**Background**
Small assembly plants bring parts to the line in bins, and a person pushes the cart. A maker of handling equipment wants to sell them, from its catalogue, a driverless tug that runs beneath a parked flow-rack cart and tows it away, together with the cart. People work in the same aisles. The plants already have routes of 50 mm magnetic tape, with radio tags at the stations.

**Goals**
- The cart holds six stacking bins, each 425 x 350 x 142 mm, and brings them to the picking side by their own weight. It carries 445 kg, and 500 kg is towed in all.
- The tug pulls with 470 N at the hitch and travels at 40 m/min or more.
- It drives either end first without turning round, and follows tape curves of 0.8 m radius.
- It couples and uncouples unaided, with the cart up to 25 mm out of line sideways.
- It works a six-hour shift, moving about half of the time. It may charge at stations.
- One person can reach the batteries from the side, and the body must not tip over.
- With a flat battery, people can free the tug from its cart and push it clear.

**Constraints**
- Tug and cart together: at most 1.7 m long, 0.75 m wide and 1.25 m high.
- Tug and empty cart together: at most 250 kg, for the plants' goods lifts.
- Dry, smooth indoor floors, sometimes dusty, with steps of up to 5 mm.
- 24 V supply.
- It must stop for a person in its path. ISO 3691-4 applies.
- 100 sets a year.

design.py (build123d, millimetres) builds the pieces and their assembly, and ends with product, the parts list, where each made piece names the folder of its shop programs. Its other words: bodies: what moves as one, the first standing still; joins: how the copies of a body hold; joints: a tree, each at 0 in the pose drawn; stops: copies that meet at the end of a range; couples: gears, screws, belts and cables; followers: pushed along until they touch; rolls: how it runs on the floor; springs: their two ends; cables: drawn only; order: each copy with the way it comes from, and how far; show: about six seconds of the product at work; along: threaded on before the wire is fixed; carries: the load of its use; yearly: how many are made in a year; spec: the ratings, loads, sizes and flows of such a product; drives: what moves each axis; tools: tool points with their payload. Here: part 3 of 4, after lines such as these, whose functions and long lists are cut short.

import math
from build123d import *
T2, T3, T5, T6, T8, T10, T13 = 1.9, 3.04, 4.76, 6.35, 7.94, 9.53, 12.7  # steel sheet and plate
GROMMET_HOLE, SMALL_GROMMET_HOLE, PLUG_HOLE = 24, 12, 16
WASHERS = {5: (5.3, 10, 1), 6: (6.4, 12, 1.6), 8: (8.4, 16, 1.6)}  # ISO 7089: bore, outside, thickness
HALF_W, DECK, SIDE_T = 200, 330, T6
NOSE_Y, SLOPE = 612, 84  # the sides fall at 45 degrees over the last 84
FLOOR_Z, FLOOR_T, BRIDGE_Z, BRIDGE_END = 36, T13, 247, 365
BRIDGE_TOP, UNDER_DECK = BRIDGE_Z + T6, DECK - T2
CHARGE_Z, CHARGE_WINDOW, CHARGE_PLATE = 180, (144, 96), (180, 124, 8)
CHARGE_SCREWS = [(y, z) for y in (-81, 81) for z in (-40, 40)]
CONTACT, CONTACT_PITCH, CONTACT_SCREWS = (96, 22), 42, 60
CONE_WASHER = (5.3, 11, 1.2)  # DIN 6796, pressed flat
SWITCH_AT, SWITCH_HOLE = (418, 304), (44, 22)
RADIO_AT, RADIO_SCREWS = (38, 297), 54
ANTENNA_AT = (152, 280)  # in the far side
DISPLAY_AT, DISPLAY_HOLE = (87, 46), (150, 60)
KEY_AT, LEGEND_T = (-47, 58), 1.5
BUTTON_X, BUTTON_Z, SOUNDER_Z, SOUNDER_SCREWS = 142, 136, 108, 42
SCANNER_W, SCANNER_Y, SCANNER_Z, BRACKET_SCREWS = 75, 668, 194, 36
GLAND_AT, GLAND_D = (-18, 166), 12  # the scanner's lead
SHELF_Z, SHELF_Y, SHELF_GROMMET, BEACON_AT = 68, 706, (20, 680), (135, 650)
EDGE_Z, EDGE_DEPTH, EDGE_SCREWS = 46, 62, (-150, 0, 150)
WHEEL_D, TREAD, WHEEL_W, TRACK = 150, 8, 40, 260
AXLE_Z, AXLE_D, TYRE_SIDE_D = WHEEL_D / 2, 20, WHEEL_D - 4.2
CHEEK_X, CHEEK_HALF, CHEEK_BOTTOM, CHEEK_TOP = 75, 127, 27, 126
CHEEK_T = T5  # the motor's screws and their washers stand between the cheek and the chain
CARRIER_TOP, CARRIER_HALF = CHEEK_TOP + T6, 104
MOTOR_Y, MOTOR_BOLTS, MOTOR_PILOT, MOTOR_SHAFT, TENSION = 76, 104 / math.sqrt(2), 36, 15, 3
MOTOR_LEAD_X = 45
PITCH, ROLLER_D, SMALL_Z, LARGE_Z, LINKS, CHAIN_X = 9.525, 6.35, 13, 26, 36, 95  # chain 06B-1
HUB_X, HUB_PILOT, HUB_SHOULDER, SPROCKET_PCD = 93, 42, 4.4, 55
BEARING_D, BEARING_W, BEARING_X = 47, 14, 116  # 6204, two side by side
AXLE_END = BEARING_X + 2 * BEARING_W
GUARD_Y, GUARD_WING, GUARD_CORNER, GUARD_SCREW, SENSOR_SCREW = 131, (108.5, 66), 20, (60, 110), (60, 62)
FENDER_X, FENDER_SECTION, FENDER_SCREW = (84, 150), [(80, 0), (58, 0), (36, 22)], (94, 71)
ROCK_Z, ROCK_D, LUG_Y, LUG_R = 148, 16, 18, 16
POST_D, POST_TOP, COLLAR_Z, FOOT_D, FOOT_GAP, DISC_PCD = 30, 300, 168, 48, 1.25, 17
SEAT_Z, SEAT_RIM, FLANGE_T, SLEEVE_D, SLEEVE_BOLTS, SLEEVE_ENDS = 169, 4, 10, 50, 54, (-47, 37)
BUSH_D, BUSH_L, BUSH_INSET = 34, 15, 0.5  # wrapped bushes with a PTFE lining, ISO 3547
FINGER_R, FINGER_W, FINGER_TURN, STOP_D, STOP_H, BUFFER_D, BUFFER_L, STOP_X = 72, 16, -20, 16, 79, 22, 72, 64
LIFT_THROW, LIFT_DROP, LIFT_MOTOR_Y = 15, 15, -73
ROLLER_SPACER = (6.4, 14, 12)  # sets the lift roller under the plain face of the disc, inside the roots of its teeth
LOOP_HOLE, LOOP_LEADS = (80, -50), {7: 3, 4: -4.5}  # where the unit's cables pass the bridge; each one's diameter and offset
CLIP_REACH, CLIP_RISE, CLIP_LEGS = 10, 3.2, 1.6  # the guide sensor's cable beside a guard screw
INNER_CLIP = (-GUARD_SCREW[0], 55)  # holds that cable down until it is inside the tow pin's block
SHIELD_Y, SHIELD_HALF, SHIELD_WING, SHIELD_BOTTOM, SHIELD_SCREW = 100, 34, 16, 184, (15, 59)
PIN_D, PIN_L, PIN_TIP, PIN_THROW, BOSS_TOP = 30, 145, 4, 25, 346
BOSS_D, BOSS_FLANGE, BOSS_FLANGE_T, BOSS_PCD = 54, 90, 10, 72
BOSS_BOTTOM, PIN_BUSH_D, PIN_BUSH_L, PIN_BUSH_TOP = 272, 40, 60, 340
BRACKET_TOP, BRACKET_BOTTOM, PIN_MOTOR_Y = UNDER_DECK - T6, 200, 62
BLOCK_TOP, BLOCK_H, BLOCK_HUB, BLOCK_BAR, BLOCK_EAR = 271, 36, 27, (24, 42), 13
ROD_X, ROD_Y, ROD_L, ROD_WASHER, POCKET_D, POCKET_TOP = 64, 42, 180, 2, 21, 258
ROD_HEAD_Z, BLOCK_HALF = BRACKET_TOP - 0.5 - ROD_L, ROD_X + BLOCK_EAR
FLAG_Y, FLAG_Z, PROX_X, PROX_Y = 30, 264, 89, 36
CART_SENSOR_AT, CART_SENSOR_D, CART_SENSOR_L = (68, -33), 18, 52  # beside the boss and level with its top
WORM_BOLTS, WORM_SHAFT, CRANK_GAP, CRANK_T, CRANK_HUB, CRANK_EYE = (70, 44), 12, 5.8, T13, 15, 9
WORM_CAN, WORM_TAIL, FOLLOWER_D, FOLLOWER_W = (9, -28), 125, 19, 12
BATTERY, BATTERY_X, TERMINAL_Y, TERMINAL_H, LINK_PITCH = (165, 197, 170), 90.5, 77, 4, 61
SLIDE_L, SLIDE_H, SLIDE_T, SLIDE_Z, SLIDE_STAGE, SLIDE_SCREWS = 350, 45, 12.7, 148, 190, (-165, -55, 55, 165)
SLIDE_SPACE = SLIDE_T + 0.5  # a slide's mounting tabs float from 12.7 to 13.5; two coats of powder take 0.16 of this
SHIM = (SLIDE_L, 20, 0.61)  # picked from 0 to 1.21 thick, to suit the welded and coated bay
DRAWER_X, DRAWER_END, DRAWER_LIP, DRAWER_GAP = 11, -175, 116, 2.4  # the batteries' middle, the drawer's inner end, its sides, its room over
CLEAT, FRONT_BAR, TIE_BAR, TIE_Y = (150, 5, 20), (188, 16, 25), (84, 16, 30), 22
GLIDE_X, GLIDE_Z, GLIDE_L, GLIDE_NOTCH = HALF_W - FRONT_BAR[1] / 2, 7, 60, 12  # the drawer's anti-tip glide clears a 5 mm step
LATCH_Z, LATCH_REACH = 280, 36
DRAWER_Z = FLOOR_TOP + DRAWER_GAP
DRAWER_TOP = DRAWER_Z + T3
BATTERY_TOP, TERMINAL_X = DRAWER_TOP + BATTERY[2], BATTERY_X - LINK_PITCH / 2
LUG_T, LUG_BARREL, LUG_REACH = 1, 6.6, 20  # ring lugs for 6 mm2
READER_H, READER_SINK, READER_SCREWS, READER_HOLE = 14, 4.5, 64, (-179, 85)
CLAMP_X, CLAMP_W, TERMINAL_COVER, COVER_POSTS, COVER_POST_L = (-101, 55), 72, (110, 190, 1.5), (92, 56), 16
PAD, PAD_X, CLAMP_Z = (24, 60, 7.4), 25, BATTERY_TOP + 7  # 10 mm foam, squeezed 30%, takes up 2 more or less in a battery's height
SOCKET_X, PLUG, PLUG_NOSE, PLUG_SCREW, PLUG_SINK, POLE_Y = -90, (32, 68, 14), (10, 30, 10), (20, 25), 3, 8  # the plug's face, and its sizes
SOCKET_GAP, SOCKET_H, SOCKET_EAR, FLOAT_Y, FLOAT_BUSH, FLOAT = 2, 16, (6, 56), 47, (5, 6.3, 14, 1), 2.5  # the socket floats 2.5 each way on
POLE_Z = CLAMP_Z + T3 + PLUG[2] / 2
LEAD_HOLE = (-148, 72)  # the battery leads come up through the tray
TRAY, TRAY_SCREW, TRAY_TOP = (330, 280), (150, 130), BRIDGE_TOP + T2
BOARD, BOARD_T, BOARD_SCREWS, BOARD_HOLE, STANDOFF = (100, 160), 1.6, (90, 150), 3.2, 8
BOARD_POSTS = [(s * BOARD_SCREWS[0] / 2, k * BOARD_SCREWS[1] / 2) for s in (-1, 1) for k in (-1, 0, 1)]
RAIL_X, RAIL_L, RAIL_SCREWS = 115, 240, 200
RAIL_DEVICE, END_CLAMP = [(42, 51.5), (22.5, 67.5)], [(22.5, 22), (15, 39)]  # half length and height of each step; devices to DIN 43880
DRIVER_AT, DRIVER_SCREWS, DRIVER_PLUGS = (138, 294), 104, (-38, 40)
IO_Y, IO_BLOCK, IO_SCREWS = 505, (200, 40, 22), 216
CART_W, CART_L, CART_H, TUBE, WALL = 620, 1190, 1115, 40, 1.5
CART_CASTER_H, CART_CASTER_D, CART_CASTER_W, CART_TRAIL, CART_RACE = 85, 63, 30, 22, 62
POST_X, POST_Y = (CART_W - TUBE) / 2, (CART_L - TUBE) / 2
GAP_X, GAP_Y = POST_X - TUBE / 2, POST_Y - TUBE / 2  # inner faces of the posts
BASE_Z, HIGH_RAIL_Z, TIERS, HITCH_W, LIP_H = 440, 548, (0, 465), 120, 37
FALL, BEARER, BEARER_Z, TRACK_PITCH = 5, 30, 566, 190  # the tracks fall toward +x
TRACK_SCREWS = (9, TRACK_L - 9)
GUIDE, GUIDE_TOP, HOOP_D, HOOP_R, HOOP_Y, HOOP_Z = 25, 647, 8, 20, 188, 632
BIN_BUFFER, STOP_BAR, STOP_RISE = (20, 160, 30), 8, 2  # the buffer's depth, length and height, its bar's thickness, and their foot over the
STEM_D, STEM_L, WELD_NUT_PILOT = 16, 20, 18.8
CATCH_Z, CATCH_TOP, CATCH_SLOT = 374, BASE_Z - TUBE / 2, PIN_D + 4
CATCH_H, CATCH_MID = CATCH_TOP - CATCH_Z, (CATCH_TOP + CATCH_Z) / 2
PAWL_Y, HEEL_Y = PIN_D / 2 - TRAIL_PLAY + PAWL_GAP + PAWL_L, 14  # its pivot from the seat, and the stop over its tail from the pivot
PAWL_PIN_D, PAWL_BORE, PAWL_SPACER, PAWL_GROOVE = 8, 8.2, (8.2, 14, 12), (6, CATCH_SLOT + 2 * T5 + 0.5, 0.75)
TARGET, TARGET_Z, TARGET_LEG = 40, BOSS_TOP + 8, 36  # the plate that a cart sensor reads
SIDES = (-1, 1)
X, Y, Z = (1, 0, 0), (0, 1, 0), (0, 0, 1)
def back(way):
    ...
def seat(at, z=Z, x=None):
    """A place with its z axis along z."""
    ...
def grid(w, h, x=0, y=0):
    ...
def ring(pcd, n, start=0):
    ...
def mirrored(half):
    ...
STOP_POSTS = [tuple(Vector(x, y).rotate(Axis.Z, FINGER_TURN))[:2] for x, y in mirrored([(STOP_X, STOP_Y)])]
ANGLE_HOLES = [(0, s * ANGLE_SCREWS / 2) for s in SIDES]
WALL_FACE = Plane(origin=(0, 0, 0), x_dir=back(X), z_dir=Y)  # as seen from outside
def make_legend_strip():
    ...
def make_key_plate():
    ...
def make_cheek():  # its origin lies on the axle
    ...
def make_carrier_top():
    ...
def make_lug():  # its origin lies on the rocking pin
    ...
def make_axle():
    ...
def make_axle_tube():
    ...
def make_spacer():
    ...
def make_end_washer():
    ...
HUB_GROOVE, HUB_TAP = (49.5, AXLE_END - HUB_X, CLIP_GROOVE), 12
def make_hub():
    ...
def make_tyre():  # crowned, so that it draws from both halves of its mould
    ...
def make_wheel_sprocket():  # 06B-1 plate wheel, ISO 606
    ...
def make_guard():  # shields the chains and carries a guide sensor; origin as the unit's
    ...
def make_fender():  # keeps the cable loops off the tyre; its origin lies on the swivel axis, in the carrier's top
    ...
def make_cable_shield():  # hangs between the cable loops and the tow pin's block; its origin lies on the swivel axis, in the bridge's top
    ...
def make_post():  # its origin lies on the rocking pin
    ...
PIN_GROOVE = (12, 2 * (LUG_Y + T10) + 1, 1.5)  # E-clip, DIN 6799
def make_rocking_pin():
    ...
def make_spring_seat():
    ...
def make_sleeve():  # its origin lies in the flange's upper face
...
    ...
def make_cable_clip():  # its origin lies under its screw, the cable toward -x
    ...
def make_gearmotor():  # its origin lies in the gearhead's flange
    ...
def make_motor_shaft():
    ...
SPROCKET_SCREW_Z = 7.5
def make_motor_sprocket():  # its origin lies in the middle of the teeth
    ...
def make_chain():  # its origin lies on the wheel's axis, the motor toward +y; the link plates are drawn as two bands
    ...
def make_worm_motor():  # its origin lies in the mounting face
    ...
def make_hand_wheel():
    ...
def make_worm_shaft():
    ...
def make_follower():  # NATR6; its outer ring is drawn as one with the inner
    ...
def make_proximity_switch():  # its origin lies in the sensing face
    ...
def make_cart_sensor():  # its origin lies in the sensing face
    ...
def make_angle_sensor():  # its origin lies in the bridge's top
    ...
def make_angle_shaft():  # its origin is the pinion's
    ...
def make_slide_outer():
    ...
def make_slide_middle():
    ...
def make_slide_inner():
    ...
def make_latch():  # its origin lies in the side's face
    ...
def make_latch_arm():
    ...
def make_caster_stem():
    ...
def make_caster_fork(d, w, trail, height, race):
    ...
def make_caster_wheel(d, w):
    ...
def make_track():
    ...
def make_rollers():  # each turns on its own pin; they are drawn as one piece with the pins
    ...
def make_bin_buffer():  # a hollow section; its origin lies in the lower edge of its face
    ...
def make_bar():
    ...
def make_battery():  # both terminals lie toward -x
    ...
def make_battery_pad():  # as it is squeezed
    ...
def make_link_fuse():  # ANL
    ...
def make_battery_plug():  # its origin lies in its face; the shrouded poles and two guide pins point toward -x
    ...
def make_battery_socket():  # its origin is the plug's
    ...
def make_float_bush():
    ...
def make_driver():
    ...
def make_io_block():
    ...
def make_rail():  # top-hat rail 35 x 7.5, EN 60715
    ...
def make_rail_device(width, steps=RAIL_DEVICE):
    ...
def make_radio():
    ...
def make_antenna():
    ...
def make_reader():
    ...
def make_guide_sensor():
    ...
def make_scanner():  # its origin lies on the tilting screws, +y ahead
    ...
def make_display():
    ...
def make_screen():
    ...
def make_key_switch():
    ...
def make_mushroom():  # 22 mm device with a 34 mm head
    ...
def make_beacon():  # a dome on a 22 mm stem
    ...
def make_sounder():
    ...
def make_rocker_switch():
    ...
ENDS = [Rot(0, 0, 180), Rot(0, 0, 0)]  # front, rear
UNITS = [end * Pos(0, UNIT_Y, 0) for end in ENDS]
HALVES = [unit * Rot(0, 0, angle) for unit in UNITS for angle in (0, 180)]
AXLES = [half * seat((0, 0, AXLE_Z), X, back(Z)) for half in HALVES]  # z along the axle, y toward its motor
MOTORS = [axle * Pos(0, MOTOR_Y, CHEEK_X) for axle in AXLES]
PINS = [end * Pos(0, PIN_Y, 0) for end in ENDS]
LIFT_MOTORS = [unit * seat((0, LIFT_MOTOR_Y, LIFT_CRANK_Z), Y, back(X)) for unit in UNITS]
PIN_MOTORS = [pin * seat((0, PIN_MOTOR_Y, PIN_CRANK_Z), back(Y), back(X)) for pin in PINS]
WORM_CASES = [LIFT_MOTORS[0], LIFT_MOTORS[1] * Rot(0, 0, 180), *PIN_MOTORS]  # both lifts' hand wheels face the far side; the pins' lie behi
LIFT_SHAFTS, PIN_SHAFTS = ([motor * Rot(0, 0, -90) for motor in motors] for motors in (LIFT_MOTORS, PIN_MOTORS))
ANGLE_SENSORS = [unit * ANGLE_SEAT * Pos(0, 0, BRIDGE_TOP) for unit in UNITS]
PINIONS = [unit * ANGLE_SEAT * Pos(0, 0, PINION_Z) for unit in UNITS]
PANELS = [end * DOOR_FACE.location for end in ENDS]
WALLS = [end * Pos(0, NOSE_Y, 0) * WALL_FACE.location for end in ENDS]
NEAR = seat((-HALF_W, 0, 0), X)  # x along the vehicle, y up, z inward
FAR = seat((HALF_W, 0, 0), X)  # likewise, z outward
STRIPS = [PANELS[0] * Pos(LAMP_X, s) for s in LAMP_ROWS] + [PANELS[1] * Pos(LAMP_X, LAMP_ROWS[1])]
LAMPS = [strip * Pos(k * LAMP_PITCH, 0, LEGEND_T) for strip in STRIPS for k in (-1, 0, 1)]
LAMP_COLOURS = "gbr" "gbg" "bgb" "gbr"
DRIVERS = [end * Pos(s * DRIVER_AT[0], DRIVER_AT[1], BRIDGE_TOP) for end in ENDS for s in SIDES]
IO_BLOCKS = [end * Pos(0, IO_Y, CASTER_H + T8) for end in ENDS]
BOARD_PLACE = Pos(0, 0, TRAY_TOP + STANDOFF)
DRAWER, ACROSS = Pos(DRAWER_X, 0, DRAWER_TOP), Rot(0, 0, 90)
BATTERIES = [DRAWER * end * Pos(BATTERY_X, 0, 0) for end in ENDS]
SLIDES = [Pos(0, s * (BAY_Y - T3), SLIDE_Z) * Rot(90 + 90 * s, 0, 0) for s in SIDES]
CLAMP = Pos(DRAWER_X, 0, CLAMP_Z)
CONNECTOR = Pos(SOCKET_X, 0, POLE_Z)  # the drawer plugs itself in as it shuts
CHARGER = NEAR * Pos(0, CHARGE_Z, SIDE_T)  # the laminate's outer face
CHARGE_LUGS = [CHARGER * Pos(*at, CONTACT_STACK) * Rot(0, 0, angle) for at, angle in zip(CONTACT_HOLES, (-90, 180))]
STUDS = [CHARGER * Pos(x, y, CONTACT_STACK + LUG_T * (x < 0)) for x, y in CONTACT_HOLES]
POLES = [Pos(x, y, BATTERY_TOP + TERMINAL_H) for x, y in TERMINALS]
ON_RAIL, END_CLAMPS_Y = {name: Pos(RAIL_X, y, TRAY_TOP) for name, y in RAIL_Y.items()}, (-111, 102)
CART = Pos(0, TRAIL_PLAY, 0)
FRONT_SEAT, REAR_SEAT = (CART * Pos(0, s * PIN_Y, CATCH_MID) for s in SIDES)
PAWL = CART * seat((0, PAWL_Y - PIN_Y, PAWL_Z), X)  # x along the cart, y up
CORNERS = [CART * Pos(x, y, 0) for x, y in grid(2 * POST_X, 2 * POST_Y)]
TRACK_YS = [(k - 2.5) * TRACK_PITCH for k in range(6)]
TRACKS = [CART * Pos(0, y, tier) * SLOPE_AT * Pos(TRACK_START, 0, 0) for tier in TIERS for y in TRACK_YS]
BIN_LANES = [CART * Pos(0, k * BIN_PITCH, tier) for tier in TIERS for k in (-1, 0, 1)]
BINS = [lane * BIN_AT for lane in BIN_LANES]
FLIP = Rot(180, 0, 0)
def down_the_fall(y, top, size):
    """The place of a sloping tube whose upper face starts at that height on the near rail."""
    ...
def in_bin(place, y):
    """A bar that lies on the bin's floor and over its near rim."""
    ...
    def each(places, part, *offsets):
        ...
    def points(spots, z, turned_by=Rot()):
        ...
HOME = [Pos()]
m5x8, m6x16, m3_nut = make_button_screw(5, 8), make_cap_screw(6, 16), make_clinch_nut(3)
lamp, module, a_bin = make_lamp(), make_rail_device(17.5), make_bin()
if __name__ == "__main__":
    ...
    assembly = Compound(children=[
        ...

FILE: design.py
        *each(WALLS, make_clinch_nut(5), *points(mirrored([(BRACKET_SCREWS / 2, SCANNER_Z)]), -T3, FLIP)),  # Bracket nut
        *each(ENDS, make_scanner(), Pos(0, SCANNER_Y, SCANNER_Z)),  # Scanner
        *each(ENDS, make_cap_screw(5, 12), *(seat((s * (SCANNER_W / 2 + T2), SCANNER_Y, SCANNER_Z), (s, 0, 0)) for s in SIDES)),  # Scanner screw
        *each(WALLS, make_mushroom(), Pos(BUTTON_X, BUTTON_Z)),  # Stop button
        *each(ENDS, make_beacon(), Pos(*BEACON_AT, SHELF_Z)),  # Run lamp
        *each(ENDS, make_nut(22, 27, 5), Pos(0, NOSE_Y, 0) * WALL_FACE.location * Pos(BUTTON_X, BUTTON_Z, -T3 - 5), Pos(*BEACON_AT, SHELF_Z - T3) * FLIP),  # Button nut
        *each(WALLS, make_sounder(), Pos(0, SOUNDER_Z, -T3) * FLIP),  # Sounder
        *each(WALLS, make_button_screw(4, 12), *points(grid(SOUNDER_SCREWS, SOUNDER_SCREWS, y=SOUNDER_Z), 0)),  # Sounder screw
        PANELS[0] * Pos(*DISPLAY_AT) * make_display(),  # Display-1
        PANELS[0] * Pos(*DISPLAY_AT) * make_screen(),  # Screen-1
        *each(STRIPS, make_legend_strip()),  # Legend strip
        PANELS[0] * Pos(*KEY_AT) * make_key_plate(),  # Key plate-1
        PANELS[0] * Pos(*KEY_AT, LEGEND_T) * make_key_switch(),  # Key switch-1
        *[place * lamp for place, colour in zip(LAMPS, LAMP_COLOURS) if colour == "g"],  # Green button
        *[place * lamp for place, colour in zip(LAMPS, LAMP_COLOURS) if colour == "r"],  # Red button
        *[place * lamp for place, colour in zip(LAMPS, LAMP_COLOURS) if colour == "b"],  # Black button
        *each([*LAMPS, PANELS[0] * Pos(*KEY_AT, LEGEND_T)], make_nut(16, 19, 3), Pos(0, 0, -3 - LEGEND_T - T2)),  # Lamp nut

        *each(HALVES, make_cheek(), seat((CHEEK_X, 0, AXLE_Z), X)),  # Cheek
        *each(UNITS, make_carrier_top(), Pos(0, 0, CHEEK_TOP)),  # Carrier top
        *each(HALVES, make_lug(), seat((0, -LUG_Y, ROCK_Z), back(Y))),  # Lug
        *each(HALVES, make_grommet(GROMMET_HOLE, T6, {7: 0}), Pos(-MOTOR_LEAD_X, MOTOR_Y, CHEEK_TOP)),  # Plate grommet
        *each(UNITS, make_grommet(GROMMET_HOLE + 0.4, T6, LOOP_LEADS), *(turn_by * Pos(*LOOP_HOLE, BRIDGE_Z) for turn_by in ENDS)),  # Loop grommet
        *each(AXLES[::2], make_axle()),  # Axle
        *each(AXLES[::2], make_axle_tube(), Pos(0, 0, -CHEEK_X)),  # Axle tube
        *each(AXLES, make_spacer(), Pos(0, 0, CHEEK_X + CHEEK_T)),  # Spacer
        *each(AXLES, make_end_washer(), Pos(0, 0, AXLE_END)),  # End washer
        *each(AXLES, make_button_screw(8, 20), Pos(0, 0, AXLE_END + T5)),  # Axle screw
        *each(AXLES, make_ring(AXLE_D, 28.6, BEARING_W), Pos(0, 0, BEARING_X), Pos(0, 0, BEARING_X + BEARING_W)),  # Inner ring
        *each(AXLES, make_ring(29.2, BEARING_D, BEARING_W), Pos(0, 0, BEARING_X), Pos(0, 0, BEARING_X + BEARING_W)),  # Outer ring
        *each(AXLES, make_circlip(HUB_GROOVE[0]), Pos(0, 0, AXLE_END)),  # Circlip
        *each(AXLES, make_hub(), Pos(0, 0, HUB_X)),  # Hub
        *each(AXLES, make_tyre(), Pos(0, 0, TRACK / 2)),  # Tyre
        *each(AXLES, make_wheel_sprocket(), Pos(0, 0, HUB_X + HUB_SHOULDER - T5)),  # Wheel sprocket
        *each(AXLES, make_cap_screw(5, 14), *points(ring(SPROCKET_PCD, 4), HUB_X + HUB_SHOULDER - T5, FLIP)),  # Sprocket screw
        *each(MOTORS, make_gearmotor()),  # Drive motor
        *each(MOTORS, make_motor_shaft()),  # Drive shaft
        *each(MOTORS, make_ring(*WASHERS[8]), *points(grid(MOTOR_BOLTS, MOTOR_BOLTS), CHEEK_T)),  # Motor washer
        *each(MOTORS, make_hex_screw(8, 20, 13, 5.3), *points(grid(MOTOR_BOLTS, MOTOR_BOLTS), CHEEK_T + WASHERS[8][2])),  # Motor screw
        *each(MOTORS, make_motor_sprocket(), Pos(0, 0, CHAIN_X - CHEEK_X)),  # Motor sprocket
        *each(MOTORS, make_set_screw(5, 5), seat((-MOTOR_SHAFT / 2 - 7, 0, CHAIN_X - CHEEK_X + SPROCKET_SCREW_Z), back(X))),  # Sprocket set screw
        *each(AXLES, make_chain(), Pos(0, 0, CHAIN_X)),  # Chain
        *each(HALVES, make_guard()),  # Guard
        *each(HALVES, make_cable_clip(), Pos(-GUARD_SCREW[0], GUARD_SCREW[1], CARRIER_TOP + T3)),  # Cable clip
        *each(HALVES, make_cable_clip(), Pos(*INNER_CLIP, CARRIER_TOP)),  # Cable clip
        *each(HALVES, m5x8, Pos(*INNER_CLIP, CARRIER_TOP + CLIP_LEGS)),  # Clip screw
        *each(HALVES, make_button_screw(5, 10), *(Pos(s * GUARD_SCREW[0], GUARD_SCREW[1], CARRIER_TOP + T3 + CLIP_LEGS * (s < 0)) for s in SIDES)),  # Guard screw
        *each(HALVES, make_guide_sensor(), seat((0, GUARD_Y + T3, SENSOR_SCREW[1]), Y, back(X))),  # Guide sensor
        *each(HALVES, make_button_screw(4, 12), *(seat((s * SENSOR_SCREW[0], GUARD_Y, SENSOR_SCREW[1]), back(Y)) for s in SIDES)),  # Sensor screw
        *each(HALVES, make_fender(), Pos(0, 0, CARRIER_TOP)),  # Fender
        *each(HALVES, m5x8, *points([(FENDER_SCREW[0], s * FENDER_SCREW[1]) for s in SIDES], CARRIER_TOP + T2)),  # Fender screw
        *each(UNITS, make_cable_shield(), Pos(0, 0, BRIDGE_TOP)),  # Cable shield
        *each(UNITS, m5x8, *points(mirrored([SHIELD_SCREW]), BRIDGE_TOP + T2)),  # Shield screw
        *each(UNITS, make_post(), Pos(0, 0, ROCK_Z)),  # Post
        *each(UNITS, make_rocking_pin(), seat((0, -LUG_Y - T10, ROCK_Z), Y)),  # Rocking pin
        *each(UNITS, make_e_clip(PIN_GROOVE[0]), seat((0, PIN_GROOVE[1] - LUG_Y - T10, ROCK_Z), Y)),  # Pin clip
        *each(UNITS, make_ring(POST_D, 46.8, 5.5), Pos(0, 0, COLLAR_Z)),  # Thrust race
        *each(UNITS, make_ring(32, 47, 5.5), Pos(0, 0, COLLAR_Z + 5.5)),  # Thrust washer
        *each(UNITS, make_spring_seat(), Pos(0, 0, SEAT_Z)),  # Spring seat
        *each(UNITS, make_unit_spring(), Pos(0, 0, SEAT_Z + SEAT_RIM)),  # Unit spring
        *each(UNITS, make_sleeve(), Pos(0, 0, BRIDGE_Z)),  # Sleeve
        *each(UNITS, make_bush(POST_D, BUSH_D, BUSH_L), Pos(0, 0, BRIDGE_Z + SLEEVE_ENDS[0] + BUSH_INSET), Pos(0, 0, BRIDGE_Z + SLEEVE_ENDS[1] - BUSH_INSET) * FLIP),  # Bush
        *each(UNITS, make_cap_screw(8, 16), *points(grid(SLEEVE_BOLTS, SLEEVE_BOLTS), BRIDGE_TOP)),  # Sleeve screw
        *each(UNITS, make_lift_disc(), Pos(0, 0, POST_TOP)),  # Lift disc
        *each(UNITS, make_sunk_screw(6, 20), *points(ring(DISC_PCD, 3, 90), POST_TOP + T8)),  # Disc screw
        *each(UNITS, make_ring(STOP_D - 0.5, BUFFER_D, BUFFER_L), *points(STOP_POSTS, BRIDGE_TOP)),  # Stop buffer
        *each(ANGLE_SENSORS, make_angle_sensor()),  # Angle sensor
        *each(ANGLE_SENSORS, make_cap_screw(4, 8), *points(ANGLE_HOLES, 3)),  # Angle screw
        *each(PINIONS, make_angle_shaft()),  # Angle shaft
        *each(PINIONS, make_sensor_pinion()),  # Sensor pinion
        *each(PINIONS, make_set_screw(4, 8), seat((ANGLE_FLAT + 8, 0, PINION_SCREW_Z), X)),  # Pinion screw

        *each(WORM_CASES, make_worm_motor()),  # Worm motor
        *each(WORM_CASES, make_hand_wheel(), seat((WORM_TAIL, *WORM_CAN), X)),  # Hand wheel
        *each(LIFT_SHAFTS + PIN_SHAFTS, make_worm_shaft()),  # Worm shaft
        *each(LIFT_MOTORS + PIN_MOTORS, m6x16, *points(grid(*WORM_BOLTS), T5)),  # Worm screw
        *each(LIFT_SHAFTS, make_lift_crank(), Pos(0, 0, CRANK_GAP)),  # Lift crank
        *each(PIN_SHAFTS, make_pin_crank(), Pos(0, 0, CRANK_GAP)),  # Pin crank
        *each(LIFT_SHAFTS + PIN_SHAFTS, make_set_screw(5, 6), seat((-WORM_SHAFT / 2 - 7.5, 0, CRANK_GAP + CRANK_T / 2), back(X))),  # Crank screw
        *each(LIFT_SHAFTS, make_ring(*ROLLER_SPACER), Pos(LIFT_THROW, 0, CRANK_GAP + CRANK_T)),  # Roller spacer
        *each(LIFT_SHAFTS, make_follower(), Pos(LIFT_THROW, 0, CRANK_GAP + CRANK_T + ROLLER_SPACER[2])),  # Roller
        *each(PIN_SHAFTS, make_follower(), Pos(PIN_THROW, 0, CRANK_GAP + CRANK_T)),  # Roller
        *each(LIFT_SHAFTS, make_hex_screw(6, 35, 10, 4), Pos(LIFT_THROW, 0, CRANK_GAP + CRANK_T + ROLLER_SPACER[2] + FOLLOWER_W)),  # Lift roller screw
        *each(PIN_SHAFTS, make_button_screw(6, 25), Pos(PIN_THROW, 0, CRANK_GAP + CRANK_T + FOLLOWER_W)),  # Roller screw
        *each(PINS, make_tow_pin(), Pos(0, 0, PIN_FOOT)),  # Tow pin
        *each(PINS, make_pin_boss(), Pos(0, 0, UNDER_DECK)),  # Pin boss
        *each(PINS, make_bush(PIN_D + 0.08, PIN_BUSH_D, PIN_BUSH_L), Pos(0, 0, PIN_BUSH_TOP - PIN_BUSH_L)),  # Pin bush
        *each(PINS, make_ring(PIN_D - 0.4, WIPER_D + 0.2, WIPER_H), Pos(0, 0, BOSS_TOP - WIPER_H)),  # Wiper
        *each(PINS, make_cap_screw(6, 25), *points(ring(BOSS_PCD, 6), UNDER_DECK + BOSS_FLANGE_T)),  # Boss screw
        *each(PINS, make_pin_bracket(), Pos(0, 0, BRACKET_TOP)),  # Pin bracket
        *each(PINS, make_clinch_nut(6), *points(ring(BOSS_PCD, 6), BRACKET_TOP - T5, FLIP)),  # Boss nut
        *each(PINS, make_pin_block(), Pos(0, 0, BLOCK_TOP)),  # Pin block
        *each(PINS, make_cap_screw(8, 25), Pos(0, 0, BLOCK_TOP - BLOCK_H + BLOCK_SINK[1]) * FLIP),  # Block screw
        *each(PINS, make_cap_screw(6, 20), seat((PROX_X - 3, FLAG_Y, FLAG_Z), X)),  # Flag screw
        *each(PINS, make_nut(6, 10, 5.2), seat((BLOCK_HALF, FLAG_Y, FLAG_Z), X)),  # Flag nut
        *each(PINS, make_cap_screw(10, ROD_L), *points(RODS, ROD_HEAD_Z, FLIP)),  # Guide screw
        *each(PINS, make_ring(10.5, 20, ROD_WASHER), *points(RODS, ROD_HEAD_Z)),  # Guide washer
        *each(PINS, make_nut(10, 16, 5), *points(RODS, BRACKET_TOP - T5 - 5)),  # Guide nut
        *each(PINS, make_pin_spring(), *points(RODS, ROD_HEAD_Z + ROD_WASHER)),  # Pin spring
        *each(PINS, make_proximity_switch(), *(seat((PROX_X, PROX_Y, FLAG_Z - k * PIN_THROW), Y) for k in (0, 2))),  # Limit switch
        *each(PINS, make_nut(8, 13, 4), *(seat((PROX_X, PIN_MOTOR_Y, FLAG_Z - k * PIN_THROW), Y) for k in (0, 2))),  # Switch nut
        *each(PINS, make_cart_sensor(), Pos(*CART_SENSOR_AT, BOSS_TOP)),  # Cart sensor
        *each(PINS, make_nut(CART_SENSOR_D, 24, 4), Pos(*CART_SENSOR_AT, UNDER_DECK)),  # Cart sensor nut

        *each(SLIDES, make_slide_outer()),  # Slide outer
        *each(SLIDES, make_slide_middle()),  # Slide middle
        *each(SLIDES, make_slide_inner()),  # Slide inner
        *each(SLIDES, make_button_screw(4, 6), *(seat((x, -T3, 0), back(Y)) for x in SLIDE_SCREWS)),  # Slide screw
        *each(SLIDES, make_slide_shim(), seat((0, SLIDE_SPACE, 0), Y)),  # Slide shim
        *each(SLIDES, make_button_screw(4, 8), *(seat((x, SLIDE_SPACE + SHIM[2] + T3, 0), Y) for x in SLIDE_SCREWS)),  # Drawer screw
        FAR * Pos(0, LATCH_Z) * make_latch(),  # Latch-1
        FAR * Pos(0, LATCH_Z) * make_latch_arm(),  # Latch arm-1
        Pos(0, 0, DRAWER_Z) * make_drawer(),  # Drawer-1
        FAR * make_hatch(),  # Hatch-1
        DRAWER * Pos(-BATTERY_X - (BATTERY[0] + CLEAT[1]) / 2, 0, 0) * ACROSS * make_battery_cleat(),  # Battery cleat-1
        Pos(HALF_W - FRONT_BAR[1] / 2, 0, DRAWER_TOP) * ACROSS * make_front_bar(),  # Front bar-1
        Pos(GLIDE_X, 0, GLIDE_Z) * make_glide(),  # Drawer glide-1
        Pos(GLIDE_X, 0, DRAWER_Z) * ACROSS * FLIP * make_nut(8, 13, 4),  # Glide nut-1
        DRAWER * ACROSS * make_tie_bar(),  # Tie bar-1
        *each(BATTERIES, make_battery()),  # Battery
        CLAMP * make_battery_clamp(),  # Battery clamp-1
        *each([DRAWER], make_clamp_pillar(), *(Pos(0, s * TIE_Y, TIE_BAR[2]) for s in SIDES)),  # Clamp pillar
        *each([CLAMP], make_battery_pad(), *points(mirrored([(PAD_X, 0)]), -PAD[2])),  # Battery pad
        *each([CLAMP], make_ring(3, 4.2, COVER_POST_L), *points(grid(*COVER_POSTS), 0)),  # Cover post
        CLAMP * Pos(0, 0, COVER_POST_L) * make_terminal_cover(),  # Terminal cover-1
        *each([CLAMP], make_button_screw(3, 6), *points(grid(*COVER_POSTS), COVER_POST_L + TERMINAL_COVER[2])),  # Terminal cover screw
        *each([CLAMP], make_cap_screw(8, 160), *(Pos(0, s * TIE_Y, T3) for s in SIDES)),  # Clamp screw
        Pos(DRAWER_X, -TERMINAL_Y, BATTERY_TOP + TERMINAL_H) * make_link_fuse(),  # Link fuse-1
        *each(POLES[1::2], make_ring_lug(6)),  # Terminal lug
        *each(POLES, make_ring(*WASHERS[6]), Pos(0, 0, LUG_T)),  # Terminal washer
        *each(POLES, make_cap_screw(6, 12), Pos(0, 0, LUG_T + WASHERS[6][2])),  # Terminal screw
        Pos(0, 0, FLOOR_Z) * FLIP * make_reader(),  # Tag reader-1
        *each(HOME, make_cap_screw(4, 16), *points([(0, s * READER_SCREWS / 2) for s in SIDES], FLOOR_Z - READER_H + READER_SINK, FLIP)),  # Reader screw
        Pos(*READER_HOLE, FLOOR_Z) * make_grommet(SMALL_GROMMET_HOLE, FLOOR_T, {7: 0}),  # Floor grommet-1
        CHARGER * make_charge_plate(),  # Charge plate-1
        *each([CHARGER], make_charge_contact(), *(Pos(0, s * CONTACT_PITCH / 2, -T5) for s in SIDES)),  # Charge contact
        *each([CHARGER], make_contact_bush(), *points(CONTACT_HOLES, 0)),  # Contact bush
        *each([CHARGER], make_sunk_screw(5, 25), *points(CONTACT_HOLES, -T5, FLIP)),  # Contact screw
        *each(CHARGE_LUGS, make_ring_lug(5)),  # Charge lug
        *each(STUDS, make_ring(*WASHERS[5])),  # Contact washer
        *each(STUDS, make_ring(*CONE_WASHER), Pos(0, 0, WASHERS[5][2])),  # Conical washer
        *each(STUDS, make_nut(5, 8, 4.7), Pos(0, 0, WASHERS[5][2] + CONE_WASHER[2])),  # Contact nut
        *each([CHARGER], make_cap_screw(4, 12), *points(CHARGE_SCREWS, CHARGE_PLATE[2])),  # Charge screw
        NEAR * Pos(*SWITCH_AT) * FLIP * make_rocker_switch(),  # Main switch-1
        NEAR * Pos(*RADIO_AT, SIDE_T) * make_radio(),  # Radio-1
        *each([NEAR * Pos(*RADIO_AT)], make_button_screw(5, 16), *points(mirrored([(RADIO_SCREWS / 2, 0)]), 0, FLIP)),  # Radio screw
        FAR * Pos(*ANTENNA_AT) * make_antenna(),  # Antenna-1
        FAR * Pos(*ANTENNA_AT, -SIDE_T - 3) * make_nut(16, 19, 3),  # Antenna nut-1
        Pos(0, 0, BRIDGE_TOP) * make_tray(),  # Tray-1
        *each(HOME, m5x8, *points(grid(2 * TRAY_SCREW[0], 2 * TRAY_SCREW[1]), TRAY_TOP)),  # Tray screw
        Pos(*LEAD_HOLE, BRIDGE_TOP) * make_grommet(GROMMET_HOLE, T2, {16: 0}),  # Tray grommet-1
        CONNECTOR * make_battery_plug(),  # Battery plug-1
        CONNECTOR * make_battery_socket(),  # Battery socket-1
        CONNECTOR * make_socket_bracket(),  # Socket bracket-1
        *each([CONNECTOR], make_cap_screw(3, 16), *points(PLUG_HOLES, PLUG[2] / 2 - PLUG_SINK)),  # Plug screw
        *each([CONNECTOR], make_float_bush(), *(seat((EAR_BACK, *at), X) for at in FLOAT_HOLES)),  # Float bush
        *each([CONNECTOR], make_cap_screw(3, 12), *(seat((EAR_BACK + FLOAT_BUSH[1] + FLOAT_BUSH[3], *at), X) for at in FLOAT_HOLES)),  # Socket screw
        *each([CONNECTOR], make_button_screw(4, 6), *points(SOCKET_BRACKET_HOLES, TRAY_TOP - POLE_Z)),  # Socket bracket screw
        *each(HOME, make_ring(3, 4.2, STANDOFF + T2), *points(BOARD_POSTS, BRIDGE_TOP)),  # Standoff
        BOARD_PLACE * make_controller(),  # Controller-1
        *each([BOARD_PLACE], make_button_screw(3, 6), *points(BOARD_POSTS, BOARD_T)),  # Board screw
        Pos(RAIL_X, 0, TRAY_TOP) * make_rail(),  # Rail-1
        *each(HOME, make_button_screw(4, 6), *points(RAIL_HOLES, TRAY_TOP + 1)),  # Rail screw
        *each(HOME, make_clinch_nut(4), *points(RAIL_HOLES, BRIDGE_TOP, FLIP)),  # Rail nut
        ON_RAIL["diode"] * module,  # Charge diode-1
        ON_RAIL["ground"] * make_rail_device(27),  # Ground block-1
        ON_RAIL["main"] * module,  # Main fuse-1
        ON_RAIL["control"] * module,  # Control fuse-1
        *[ON_RAIL[name] * module for name in ("charge", "drive")],  # Power fuse
        ON_RAIL["contactor"] * make_rail_device(36),  # Contactor-1
        ON_RAIL["relay"] * make_rail_device(45),  # Safety relay-1
        *each(HOME, make_rail_device(9.5, END_CLAMP), *(Pos(RAIL_X, y, TRAY_TOP) for y in END_CLAMPS_Y)),  # End clamp
        *each(DRIVERS, make_driver()),  # Motor driver
        *each(DRIVERS, make_cap_screw(4, 10), *points([(0, s * DRIVER_SCREWS / 2) for s in SIDES], 4)),  # Driver screw
        *each(IO_BLOCKS, make_io_block()),  # Signal block
        *each(IO_BLOCKS, make_cap_screw(4, 10), *points(mirrored([(IO_SCREWS / 2, 0)]), 3)),  # Signal block screw

        *[corner * Rot(0, 0, 180 * (k < 2)) * make_cart_post() for k, corner in enumerate(CORNERS)],  # Cart post
        *each(CORNERS, make_foot(), Pos(0, 0, CART_CASTER_H)),  # Foot
        *each(CORNERS, make_weld_nut(), Pos(0, 0, CART_CASTER_H + T5)),  # Foot nut
        *each([CART], make_top_bar(), *(seat((0, s * POST_Y, CART_H - TUBE / 2), X, Z) for s in SIDES)),  # Top bar
        *each([CART], make_cross_bar(), *(seat((0, s * POST_Y, BASE_Z), X, Z) for s in SIDES)),  # Cross bar
        *each([CART], make_long_rail(), *(seat((x, 0, z + tier), Y) for tier in TIERS for x, z in ((-POST_X, HIGH_RAIL_Z), (POST_X, BASE_Z)))),  # Long rail
        CART * seat((0, 0, BASE_Z), Y) * make_hitch_beam(),  # Hitch beam-1
        *each([FRONT_SEAT], make_catch(), Rot(), Rot(0, 180, 0)),  # Catch

        *each([REAR_SEAT], make_rear_catch(), Rot(), Rot(0, 180, 0)),  # Rear catch
        *each([FRONT_SEAT], make_catch_stop(), seat((0, -CATCH_SLOT / 2, 0), back(Y)), Pos(0, PAWL_Y + HEEL_Y + CATCH_H / 2, CATCH_H / 2 - T5)),  # Catch stop
        PAWL * make_catch_pawl(),  # Catch pawl-1
        *each([PAWL], make_ring(*PAWL_SPACER), Pos(0, 0, -CATCH_SLOT / 2), Pos(0, 0, CATCH_SLOT / 2) * FLIP),  # Pawl spacer
        PAWL * Pos(0, 0, -CATCH_SLOT / 2 - T5) * make_clevis_pin(),  # Pawl pin-1
        PAWL * Pos(0, 0, PAWL_GROOVE[1] - CATCH_SLOT / 2 - T5) * ACROSS * make_e_clip(PAWL_GROOVE[0]),  # Pawl clip-1
        *each([CART * pin for pin in PINS], make_sensor_target(), Pos(0, CART_SENSOR_AT[1], TARGET_Z)),  # Sensor target
        *each([CART], make_lip(), *(seat((2 - CART_W / 2, 0, HIGH_RAIL_Z + TUBE / 2 + tier), X) for tier in TIERS)),  # Lip
        *each([down_the_fall(y, BEARER_Z + tier, BEARER) for tier in TIERS for y in TRACK_YS], make_bearer()),  # Bearer
        *each([CART], make_stub(), *(Pos(GAP_X - BEARER / 2, y, tier) for tier in TIERS for y in TRACK_YS)),  # Stub
        *each([down_the_fall(s * POST_Y, GUIDE_TOP, GUIDE) for s in SIDES], make_side_guide()),  # Side guide
        *each([CART], make_hoop(), *(Pos(0, s * HOOP_Y, tier) for tier in TIERS for s in SIDES)),  # Hoop
        *each(BIN_LANES, make_bin_stop(), STOP_FOOT),  # Bin stop
        *each(BIN_LANES, make_stop_bar(), BUFFER_AT * Pos(BIN_BUFFER[0] + STOP_BAR / 2, 0) * ACROSS),  # Stop bar
        *each(BIN_LANES, make_bin_buffer(), BUFFER_AT),  # Bin buffer
        *each(CORNERS, make_caster_stem()),  # Cart caster stem
        *each(CORNERS, make_caster_fork(CART_CASTER_D, CART_CASTER_W, CART_TRAIL, CART_CASTER_H - 6, CART_RACE)),  # Cart caster fork
        *each(CORNERS, make_caster_wheel(CART_CASTER_D, CART_CASTER_W), seat((0, CART_TRAIL, CART_CASTER_D / 2), X)),  # Cart caster wheel
        *each(TRACKS, make_track()),  # Track
        *each(TRACKS, make_rollers()),  # Track rollers
        *each(TRACKS, make_tapping_screw(), *(Pos(x, 0, WALL) for x in TRACK_SCREWS)),  # Track screw
        *each(BINS[:2] + BINS[3:], a_bin),  # Green bin
        BINS[2] * a_bin,  # Blue bin-1
        *each([in_bin(BINS[1], 60), in_bin(BINS[2], 60)], make_bar()),  # Bar
    ])


# ================================================================ product
def c(names, k=0, n=1):
    """The k-th set of n copies of each of these pieces."""
    return [f"{name}-{k * n + i + 1}" for name in names.split(", ") for i in range(n)]


def one(name, k=0):
    return f"{name}-{k + 1}"


def spot(place, *at):
    return [round(v, 4) for v in (place * Pos(*at)).position]


def way(place, along):
    return [round(v, 6) for v in (place * Pos(*along)).position - place.position]


def put(copies, place, along, travel):
    return {"put": [copies] if isinstance(copies, str) else copies, "from": way(place, along), "travel": travel}


def led(copies, place, *moves):
    return {"put": [copies] if isinstance(copies, str) else copies, "path": [way(place, move) for move in moves]}


def first(copies):
    return {"put": [copies] if isinstance(copies, str) else copies}


def made(material, finish, *names, **more):
    return {name: {"folder": name.lower().replace(" ", "_"), "material": material, "finish": finish, **more} for name in names}


def bought(what, finish, material, grams, **more):
    return {"bought": what, "finish": finish, "material": material, "grams": grams, **more}


def standard(what, *names):
    return {name: {"bought": what, **({"finish": ZINC} if "ISO7380" in what else {})} for name in names}


def thread(d, pitch, start, end, male=False):
    return {"male": male, "d": d, "pitch": pitch, "from": list(start), "to": list(end)}


O = Pos()
S235, DC01, C45, INOX, ALU = "mild steel S235", "steel DC01", "steel C45", "stainless steel 304", "aluminium 6061-T6"
WHITE, ZINC, BLACK = "#e9ebea paint", "zinc steel", "black plastic"
GEARMOTOR = "brushless DC motor 24 V 100 W 3000 rpm with 15:1 in-line gearhead, Hall sensors and spring brake 24 V 7 W"
WORM_MOTOR = "worm geared motor 24 V 40 W 15 rpm 12 N m, 80:1, self-locking, with two cam switches and a hand wheel"
CASTER, CART_CASTER = "swivel castor 63 mm, polyurethane, plate 84 x 64, 120 kg", "low heavy-duty swivel castor 63 mm, cast polyamide wheel, stem M16, 300 kg"
DISPLAY, HINGE, TRACK_UNIT, THRUST = "text display with keys 24 V 4 W, RS-485", "butt hinge 46 x 38", "roller track 30 x 25, 540 long", "thrust ball bearing 51106"
SLIDE, LATCH = "three-part telescopic ball slide 45 x 12.7 x 350 with end stops and floating tabs, side space 12.7 to 13.5, travel 380, 45 kg a pair", "turn latch with four detents, M8"
ANGLE_SENSOR = "three-turn angle sensor 24 V 0.5 W, output 0 to 10 V, shaft 6 with flat"
DRAWER_SOCKET = "two-pole blind-mate drawer socket 75 A with guide funnels, floating 2.5 each way on its two bushes"
PANEL_THREAD = [thread(16, 1, (0, 0, 0), (0, 0, -12), True)]
BUTTON_THREAD = [thread(22, 1, (0, 0, 0), (0, 0, -14), True)]

PIECES = {
    **made(S235, WHITE, "Near side", "Far side", "Battery floor", "Bulkhead", "Bridge", "Stop post", "Lift plate", "Pin beam", "Ledge", "Caster plate"),
    **made(S235, WHITE, "Nose wall", "Shelf", "Toe plate", "Seam bar", "Drawer", "Hatch", "Battery cleat", "Front bar", "Tie bar"),
    **made(DC01, WHITE, "Mid cover", "End cover", "Console", "Front door", "Rear door", "Scanner bracket"),
    **made(DC01, "#d9c22e paint", "Mid skirt", "End skirt"),
    **made(DC01, ZINC, "Tray"),
    **made(S235, ZINC, "Cheek", "Carrier top", "Lug", "Pin bracket", "Battery clamp", "Clamp pillar", "Socket bracket", "Axle tube", "Spacer", "End washer", "Spring seat", "Sleeve"),
    **made(C45, "blackened steel", "Axle", "Rocking pin", "Wheel sprocket", "Lift disc", "Lift crank", "Pin crank"),
    **made("alloy steel 42CrMo4", "steel", "Post"),
    **made(C45, "chrome", "Pin boss"),
    **made("hardened shaft steel", "chrome", "Tow pin"),
    **made(ALU, "#1b1c1e paint", "Hub"),
    **made(ALU, "aluminium", "Pin block"),
    **made("aluminium 5052-H32", "aluminium", "Guard", "Fender", "Cable shield"),
    **made("acetal (POM)", BLACK, "Sensor pinion"),
    **made("TPU", "#15302a plastic", "Tyre"),
    **made("spring steel", "blackened steel", "Unit spring", "Pin spring"),
    **made("acrylic", BLACK, "Legend strip", "Key plate"),
    **made("phenolic laminate", "#2f8a5c plastic", "Charge plate", "Terminal cover"),
    **made("copper", "copper", "Charge contact"),
    **made("brass C360", "brass", "Contact bush"),
    **made("FR4", "green plastic", "Controller"),
    **made(INOX, "stainless steel", "Cart post", "Foot", "Top bar", "Cross bar", "Long rail", "Hitch beam", "Lip", "Bearer", "Stub", "Side guide", "Hoop"),
    **made(INOX, "stainless steel", "Catch", "Rear catch", "Catch stop", "Catch pawl", "Sensor target", "Bin stop", "Stop bar", "Slide shim"),

    # Screws without a lock nut are set with medium thread locker.
    **standard("ISO7380 M3x6", "Hinge screw", "Flap screw", "Board screw", "Terminal cover screw"),
    **standard("ISO7380 M4x6", "Rail screw", "Skirt screw", "Slide screw", "Socket bracket screw"),
    **standard("ISO7380 M4x8", "Drawer screw"),
    **standard("ISO7380 M4x12", "Sensor screw", "Sounder screw"),
    **standard("ISO7380 M5x8", "Cover screw", "Bracket screw", "Tray screw", "Fender screw", "Clip screw", "Shield screw"),
    **standard("ISO7380 M5x10", "Guard screw"),
    **standard("ISO7380 M5x12", "Knob screw", "Nose screw"),
    **standard("ISO7380 M5x16", "Radio screw"),
    **standard("ISO7380 M6x25", "Roller screw"),
    **standard("ISO4017 M6x35", "Lift roller screw"),  # class 10.9 at 14 N m; its low head passes the sleeve
    **standard("ISO7380 M8x20", "Axle screw"),
    **standard("ISO4762 M3x16", "Plug screw"),
    **standard("ISO4762 M3x12", "Socket screw"),
    **standard("ISO4762 M4x8", "Angle screw"),
    **standard("ISO4762 M4x10", "Driver screw", "Signal block screw"),
    **standard("ISO4762 M4x12", "Charge screw"),
    **standard("ISO4762 M4x16", "Reader screw"),
    **standard("ISO4762 M5x12", "Scanner screw", "Edge screw"),
    **standard("ISO4762 M5x14", "Sprocket screw"),
    **standard("ISO4762 M6x12", "Terminal screw"),
    **standard("ISO4762 M6x16", "Worm screw"),
    **standard("ISO4762 M6x20", "Flag screw"),
    **standard("ISO4762 M6x25", "Boss screw"),
    **standard("ISO4762 M8x12", "Caster screw"),
    **standard("ISO4762 M8x16", "Sleeve screw"),
    **standard("ISO4762 M8x25", "Block screw"),
    **standard("ISO4762 M8x160", "Clamp screw"),
    **standard("ISO4762 M10x180", "Guide screw"),
    **standard("ISO4017 M8x20", "Motor screw"),  # class 8.8 at 20 N m
    **standard("ISO10642 M5x25", "Contact screw"),
    **standard("ISO10642 M6x20", "Disc screw"),
    **standard("ISO4026 M4x8", "Pinion screw"),
    **standard("ISO4026 M5x5", "Sprocket set screw"),
    **standard("ISO4026 M5x6", "Crank screw"),
    **standard("ISO4032 M6", "Flag nut"),
    **standard("ISO4035 M8x1", "Switch nut"),
    **standard("ISO4035 M10", "Guide nut"),
    **standard("ISO7089 M10", "Guide washer"),
    **standard("ISO7089 M5", "Contact washer"),
    **standard("ISO7089 M6", "Terminal washer"),
    **standard("ISO7089 M8", "Motor washer"),  # 300 HV: it bridges the tensioning slot
    **standard("ISO4032 M5", "Contact nut"),
    **standard("ISO4035 M8", "Glide nut"),
    **standard("CLINCH M3", "Hinge nut", "Flap nut"),
    **standard("CLINCH M4", "Rail nut"),
    **standard("CLINCH M5", "Nose nut", "Bracket nut"),
    **standard("CLINCH M6", "Boss nut"),
    **standard("MAGNET 12x3", "Door magnet"),
    **standard("TAPPING 4.2x9.5", "Track screw"),
    **standard("DIN6799 12", "Pin clip"),
    **standard("DIN6799 6", "Pawl clip"),
    **standard("STANDOFF M3x10", "Standoff"),
    **standard("STANDOFF M3x16", "Cover post"),
    **standard("BEARING 6204", "Inner ring", "Outer ring"),

    "Foot nut": bought("weld nut DIN 929 M16", "stainless steel", INOX, 28, threads=[thread(STEM_D, 2, (0, 0, -1.4), (0, 0, 11.6))]),
    "Stop buffer": bought("rubber sleeve 15.5 x 22 x 72", "black rubber", "rubber NBR", 17),
    "Bin buffer": bought("hollow rubber fender section 30 x 20, 160 long", "black rubber", "rubber EPDM", 75),
    "Circlip": bought("circlip DIN 472 47 x 1.75", "blackened steel", "spring steel", 7, flexible=True),
    "Bush": bought("wrapped plain bush 30 x 34 x 15, PTFE on bronze, greased", "bronze", "phosphor bronze", 23),
    "Thrust race": bought(THRUST, "steel", "bearing steel 100Cr6", 36),
    "Thrust washer": bought(THRUST, "steel", "bearing steel 100Cr6", 27),
    "Pin bush": bought("self-lubricating bronze guide bush 30 x 40 x 60 with graphite plugs", "bronze", "phosphor bronze", 260),
    "Wiper": bought("cased rod wiper 30 x 40 x 5", "black rubber", "rubber NBR", 6),
    "Roller": bought("yoke track roller NATR6, 6 x 19 x 12", "steel", "bearing steel 100Cr6", 20),
    "Roller spacer": bought("steel spacer 6.4 x 14 x 12", ZINC, "steel", 11),
    "Pawl pin": bought("grooved clevis pin 8 x 48, hardened", "stainless steel", "stainless steel 420", 20),
    "Pawl spacer": bought("nylon spacer 8.2 x 14 x 12", "white plastic", "PA6", 1),
    "Conical washer": bought("conical spring washer DIN 6796 M5", ZINC, "spring steel", 1),
    "Drawer glide": bought("levelling glide M8 x 50, polyamide sole 24", BLACK, "steel", 26, threads=[thread(8, 1.25, (0, 0, 10), (0, 0, GLIDE_L), True)]),
    "Battery pad": bought("self-adhesive EPDM foam pad 60 x 24, 10 thick when free", "black rubber", "foam", 2),
    "Hole plug": bought("push-in blanking plug 16", "black rubber", "rubber EPDM", 1),
    "Scanner gland": bought("cable gland M12x1.5, nickel-plated, for cable of 5", "chrome", "brass", 14, threads=[thread(GLAND_D, 1.5, (0, 0, 0), (0, 0, -7), True)]),
    "Gland nut": bought("panel nut M12x1.5", "chrome", "brass", 2, threads=[thread(GLAND_D, 1.5, (0, 0, 0), (0, 0, 3))]),
    "Small grommet": bought("rubber grommet 12 x 7, for 3 mm sheet", "black rubber", "rubber EPDM", 1),
    "Floor grommet": bought("rubber grommet 12 x 7, for 13 mm plate", "black rubber", "rubber EPDM", 1),
    "Plate grommet": bought("strain-relief grommet 24, for cable of 7 in 6 mm plate", "black rubber", "rubber EPDM", 6),
    "Loop grommet": bought("split rubber grommet 24, for cables of 7 and 4 in 6 mm plate", "black rubber", "rubber EPDM", 6),
    "Tray grommet": bought("rubber grommet 24 x 16, for 2 mm sheet", "black rubber", "rubber EPDM", 3),
    "Cable clip": bought("P-clip for 4 mm cable, hole 5.5", BLACK, "PA6", 1),
    "Drive motor": bought(GEARMOTOR, "#3a3d42 paint", "aluminium", 2900, threads=[thread(8, 1.25, (x, y, 0), (x, y, -16)) for x, y in grid(MOTOR_BOLTS, MOTOR_BOLTS)]),
    "Drive shaft": bought(GEARMOTOR, "steel", "steel", 72),
    "Motor sprocket": bought("sprocket 06B-1, 13 teeth, bore 15 with keyway", "blackened steel", "steel", 75,
                             threads=[thread(5, 0.8, (-14.5, 0, SPROCKET_SCREW_Z), (-9.8, 0, SPROCKET_SCREW_Z))]),
    "Chain": bought("roller chain 06B-1, 36 links", "blackened steel", "steel", 140),
    "Worm motor": bought(WORM_MOTOR, "#55585c paint", "aluminium", 1150, threads=[thread(6, 1, (x, y, 0), (x, y, -14)) for x, y in grid(*WORM_BOLTS)]),
    "Worm shaft": bought(WORM_MOTOR, "steel", "steel", 35),
    "Hand wheel": bought(WORM_MOTOR, BLACK, "PA6", 16),
    "Caster top": bought(CASTER, ZINC, "steel", 230),
    "Caster fork": bought(CASTER, ZINC, "steel", 210),
    "Caster wheel": bought(CASTER, "dark grey plastic", "TPU", 140),
    "Cart caster stem": bought(CART_CASTER, "chrome", "steel", 180, threads=[thread(STEM_D, 2, (0, 0, CART_CASTER_H), (0, 0, CART_CASTER_H + STEM_L), True)]),
    "Cart caster fork": bought(CART_CASTER, "chrome", "steel", 260),
    "Cart caster wheel": bought(CART_CASTER, "grey plastic", "PA6", 90),
    "Track": bought(TRACK_UNIT, ZINC, "steel", 420),
    "Track rollers": bought(TRACK_UNIT, "#e0852f plastic", "HDPE", 130),
    "Green bin": bought("stacking bin 425 x 350 x 142", "#17503a plastic", "PP", 1100, prop=True),
    "Blue bin": bought("stacking bin 425 x 350 x 142", "#3c6ac4 plastic", "PP", 1100, prop=True),
    "Bar": bought("packing bar 430 x 45 x 48, the bin's load", "#33221e plastic", "foam", 90, prop=True),
    "Handle": bought("snap-in flush pull 150 x 40", BLACK, "ABS", 30),
    "Knob": bought("knob 22, M5", BLACK, "PA6", 5, threads=[thread(5, 0.8, (0, 0, 0), (0, 0, 12))]),
    "Hinge leaf": bought(HINGE, ZINC, "steel", 14),
    "Hinge flap": bought(HINGE, ZINC, "steel", 14),
    "Slide outer": bought(SLIDE, ZINC, "steel", 230, threads=[thread(4, 0.7, (x, 0, 0), (x, 3.5, 0)) for x in SLIDE_SCREWS]),
    "Slide middle": bought(SLIDE, ZINC, "steel", 230),
    "Slide inner": bought(SLIDE, ZINC, "steel", 150, threads=[thread(4, 0.7, (x, SLIDE_T, 0), (x, 6.1, 0)) for x in SLIDE_SCREWS]),
    "Latch": bought(LATCH, ZINC, "steel", 22, threads=[thread(8, 1.25, (0, 0, 0), (0, 0, -8), True)]),
    "Latch arm": bought(LATCH, "#1b1c1e paint", "zinc", 38),
    **dict.fromkeys(("Lamp nut", "Antenna nut"), bought("panel nut M16x1", ZINC, "brass", 3, threads=[thread(16, 1, (0, 0, 0), (0, 0, 3))])),
    "Button nut": bought("panel nut M22x1", BLACK, "PA6", 3, threads=[thread(22, 1, (0, 0, 0), (0, 0, 5))]),

    "Battery": bought("gel lead-acid battery 12 V 40 Ah", "#2b2d30 plastic", "ABS", 13200,
                      threads=[thread(6, 1, *((-TERMINAL_X, s * TERMINAL_Y, BATTERY[2] + TERMINAL_H - z) for z in (0, 12))) for s in SIDES]),
    "Link fuse": bought("bolt-on fuse ANL 50 A, 32 V", "brass", "copper", 25),
    "Terminal lug": bought("crimped ring lug M6, 6 mm2, tinned", "steel", "copper", 3),
    "Charge lug": bought("crimped ring lug M5, 6 mm2, tinned", "steel", "copper", 3),
    "Battery socket": bought(DRAWER_SOCKET, "#b3241c plastic", "PBT-GF30 V0", 65),
    "Float bush": bought(DRAWER_SOCKET, ZINC, "steel", 2),
    "Battery plug": bought("two-pole blind-mate drawer plug 75 A, shrouded, with two guide pins", "#b3241c plastic", "PBT-GF30 V0", 60),
    "Motor driver": bought("brushless motor driver 24 V 10 A, 20 A peak, isolated RS-485, through terminals for the brake", "#23262b paint", "aluminium", 300),
    "Signal block": bought("remote I/O module 24 V 3 W, RS-485, 16 inputs, 2 analogue inputs, 8 outputs, with through terminals", "dark grey plastic", "PA6 V0", 180),
    "Rail": bought("top-hat rail 35 x 7.5, 240 long", ZINC, "steel", 78),
    "Main fuse": bought("fuse gG 10 x 38, 32 A DC, in its holder with rail clip", "light grey plastic", "PA6 V0", 65),
    "Power fuse": bought("fuse gG 10 x 38, 25 A DC, in its holder with rail clip", "light grey plastic", "PA6 V0", 65),
    "Control fuse": bought("fuse gG 10 x 38, 12 A DC, in its holder with rail clip", "light grey plastic", "PA6 V0", 65),
    "Charge diode": bought("ideal diode module 24 V 25 A, rail clip", "light grey plastic", "PA6 V0", 80),
    "End clamp": bought("end clamp for 35 mm rail", "grey plastic", "PA6 V0", 12),
    "Ground block": bought("distribution terminal block 80 A, rail clip", "#2c58a8 plastic", "PA6 V0", 90),
    "Contactor": bought("DC contactor, two poles 63 A with mirror contact, coil 24 V 4 W, rail clip", "dark grey plastic", "PA6 V0", 260),
    "Safety relay": bought("configurable safety relay 24 V 3 W, 20 inputs, monitored manual reset, two safety contacts, four signal outputs, rail clip", "#e3c21c plastic", "PA6 V0", 230),
    "Radio": bought("Wi-Fi serial client 24 V 2 W with SMA socket", BLACK, "ABS", 80, threads=[thread(5, 0.8, (x, 0, 0), (x, 0, 13)) for x in (-RADIO_SCREWS / 2, RADIO_SCREWS / 2)]),
    "Antenna": bought("puck antenna 2.4 and 5 GHz, stud M16x1, with coaxial lead", BLACK, "ABS", 45, threads=PANEL_THREAD),
    "Angle sensor": bought(ANGLE_SENSOR, "#3a3d42 paint", "aluminium", 40),
    "Angle shaft": bought(ANGLE_SENSOR, "steel", "stainless steel 304", 6),
    "Tag reader": bought("RFID tag reader 24 V 2 W", BLACK, "ABS", 150),
    "Guide sensor": bought("magnetic tape guide sensor 24 V 1 W, 16 points", BLACK, "aluminium", 170,
                           threads=[thread(4, 0.7, (s * SENSOR_SCREW[0], 0, 0), (s * SENSOR_SCREW[0], 0, 12)) for s in SIDES]),
    "Limit switch": bought("inductive proximity switch M8, 24 V PNP", "chrome", "brass", 15, threads=[thread(8, 1, (0, 0, 0), (0, 0, 34), True)]),
    "Cart sensor": bought("inductive proximity switch M18, 24 V PNP, 15 mm on all metals", "chrome", "brass", 50,
                          threads=[thread(CART_SENSOR_D, 1, (0, 0, -10), (0, 0, 4 - CART_SENSOR_L), True)]),
    "Cart sensor nut": bought("panel nut M18x1", "chrome", "brass", 8, threads=[thread(CART_SENSOR_D, 1, (0, 0, 0), (0, 0, 4))]),
    "Scanner": bought("infrared obstacle scanner 24 V 6 W, 3 m, four fields chosen by two inputs, two stop outputs", "#14161c plastic", "PC", 400,
                      threads=[thread(5, 0.8, (s * SCANNER_W / 2, 0, 0), (s * (SCANNER_W / 2 - 12), 0, 0)) for s in SIDES]),
    "Safety edge": bought("safety edge switch 62 x 43, 406 long, on its rail", "#16181c plastic", "rubber EPDM", 600, threads=[thread(5, 0.8, (x, 0, 0), (x, 11, 0)) for x in EDGE_SCREWS]),
    "Stop button": bought("emergency stop button 22 mm, two break contacts", "#b3241c plastic", "PA6", 50, threads=BUTTON_THREAD),
    "Run lamp": bought("LED dome beacon on a 22 mm stem, 24 V 1 W", "#19e07a plastic", "PC", 60, threads=BUTTON_THREAD),
    "Sounder": bought("melody sounder 24 V 2 W", BLACK, "ABS", 60, threads=[thread(4, 0.7, (x, y, 0), (x, y, 10)) for x, y in grid(SOUNDER_SCREWS, SOUNDER_SCREWS)]),
    "Display": bought(DISPLAY, "#3d4046 plastic", "ABS", 260),
    "Screen": bought(DISPLAY, "#3a22f0 plastic", "glass", 20),
    "Green button": bought("lit push button 16 mm, 24 V 0.3 W", "#22d670 plastic", "PC", 10, threads=PANEL_THREAD),
    "Red button": bought("lit push button 16 mm, 24 V 0.3 W", "#a8282c plastic", "PC", 10, threads=PANEL_THREAD),
    "Black button": bought("push button 16 mm, 24 V", "#16241f plastic", "PC", 10, threads=PANEL_THREAD),
    "Key switch": bought("key switch 16 mm, two poles 24 V 3 A: off, run, brake release", "chrome", "zinc", 25, threads=PANEL_THREAD),
    "Main switch": bought("snap-in rocker switch 24 V 20 A", BLACK, "PA6 V0", 25),
}

# Welds: MIG fillets on the frame, the drawer and the carriers, TIG on the noses, the seam bars and the cart.
SIDE_PLATES = ["Near side-1", "Far side-1"]
DOORS, CATCHES, CATCH_STOPS, TARGETS = ["Front door-1", "Rear door-1"], c("Catch, Rear catch", 0, 2), c("Catch stop", 0, 2), c("Sensor target", 0, 2)
WELDS = [(part, "Battery floor-1") for part in SIDE_PLATES + c("Bulkhead", 0, 2)] + [("Drawer-1", part) for part in c("Hatch, Battery cleat, Front bar, Tie bar")]
WELDS += [("Hitch beam-1", part) for part in c("Cross bar", 0, 2) + CATCHES + CATCH_STOPS] + [(side, CATCH_STOPS[0]) for side in CATCHES[:2]] + list(zip(CATCHES[1:3], TARGETS))
JOINS = [[host, one("Hole plug", k), "press"] for k, host in enumerate(c("End cover", 0, 2) + ["Far side-1"] * 2)]
JOINS += [["Battery clamp-1", foam, "glue"] for foam in c("Battery pad", 0, 2)]
for e in range(2):
    WELDS += [(side, part) for side in SIDE_PLATES for part in c("Bulkhead, Bridge, Pin beam, Caster plate", e)]
    WELDS += [(one("Bridge", e), part) for part in c("Bulkhead, Lift plate", e) + c("Stop post", e, 2)]
    WELDS += [(one("Ledge", e), SIDE_PLATES[e]), c("Shelf, Toe plate", e), c("End cover, Seam bar", e)]
    WELDS += [(one("Nose wall", e), part) for part in c("Console, Shelf", e)]
    WELDS += [(one("Carrier top", e), part) for part in c("Cheek, Lug", e, 2)] + [(one("Axle tube", e), cheek) for cheek in c("Cheek", e, 2)]
    WELDS += [(bar, one("Cart post", k)) for bar in c("Top bar, Cross bar, Side guide", e) for k in (e, e + 2)]
    WELDS += [(one("Lip", e), one("Long rail", 2 * e))]
    WELDS += [(one("Long rail", 2 * e + k), post) for k in range(2) for post in c("Cart post", k, 2)]
    WELDS += [(one("Long rail", 2 * e), part) for part in c("Bearer", e, 6) + c("Hoop", e, 2)]
    WELDS += [(one("Long rail", 2 * e + 1), part) for part in c("Stub", e, 6) + c("Hoop", e, 2) + c("Bin stop", e, 3)]
    for host, parts in ((one("Sleeve", e), c("Bush", e, 2)), (one("Pin boss", e), c("Pin bush, Wiper", e)), (one("Pin bracket", e), c("Boss nut", e, 6)), (DOORS[e], c("Flap nut", e, 4)),
                        (one("End cover", e), c("Hinge nut", e, 4)), (one("Nose wall", e), c("Nose nut", e, 8) + c("Bracket nut", e, 2)), (one("Bridge", e), c("Loop grommet", e, 2))):
        JOINS += [[host, part, "press"] for part in parts]
    JOINS += [[*c("Console, Door magnet", e), "glue"]]
WELDS += [c("Bearer, Stub", k) for k in range(12)] + [c(pair, k) for pair in ("Cart post, Foot", "Foot, Foot nut") for k in range(4)]
WELDS += [c("Bin stop, Stop bar", k) for k in range(6)]
JOINS += [[*pair, "weld"] for pair in WELDS] + [[*c("Stop bar, Bin buffer", k), "glue"] for k in range(6)]
JOINS += [[*c("Hub, Tyre", h), "overmould"] for h in range(4)]
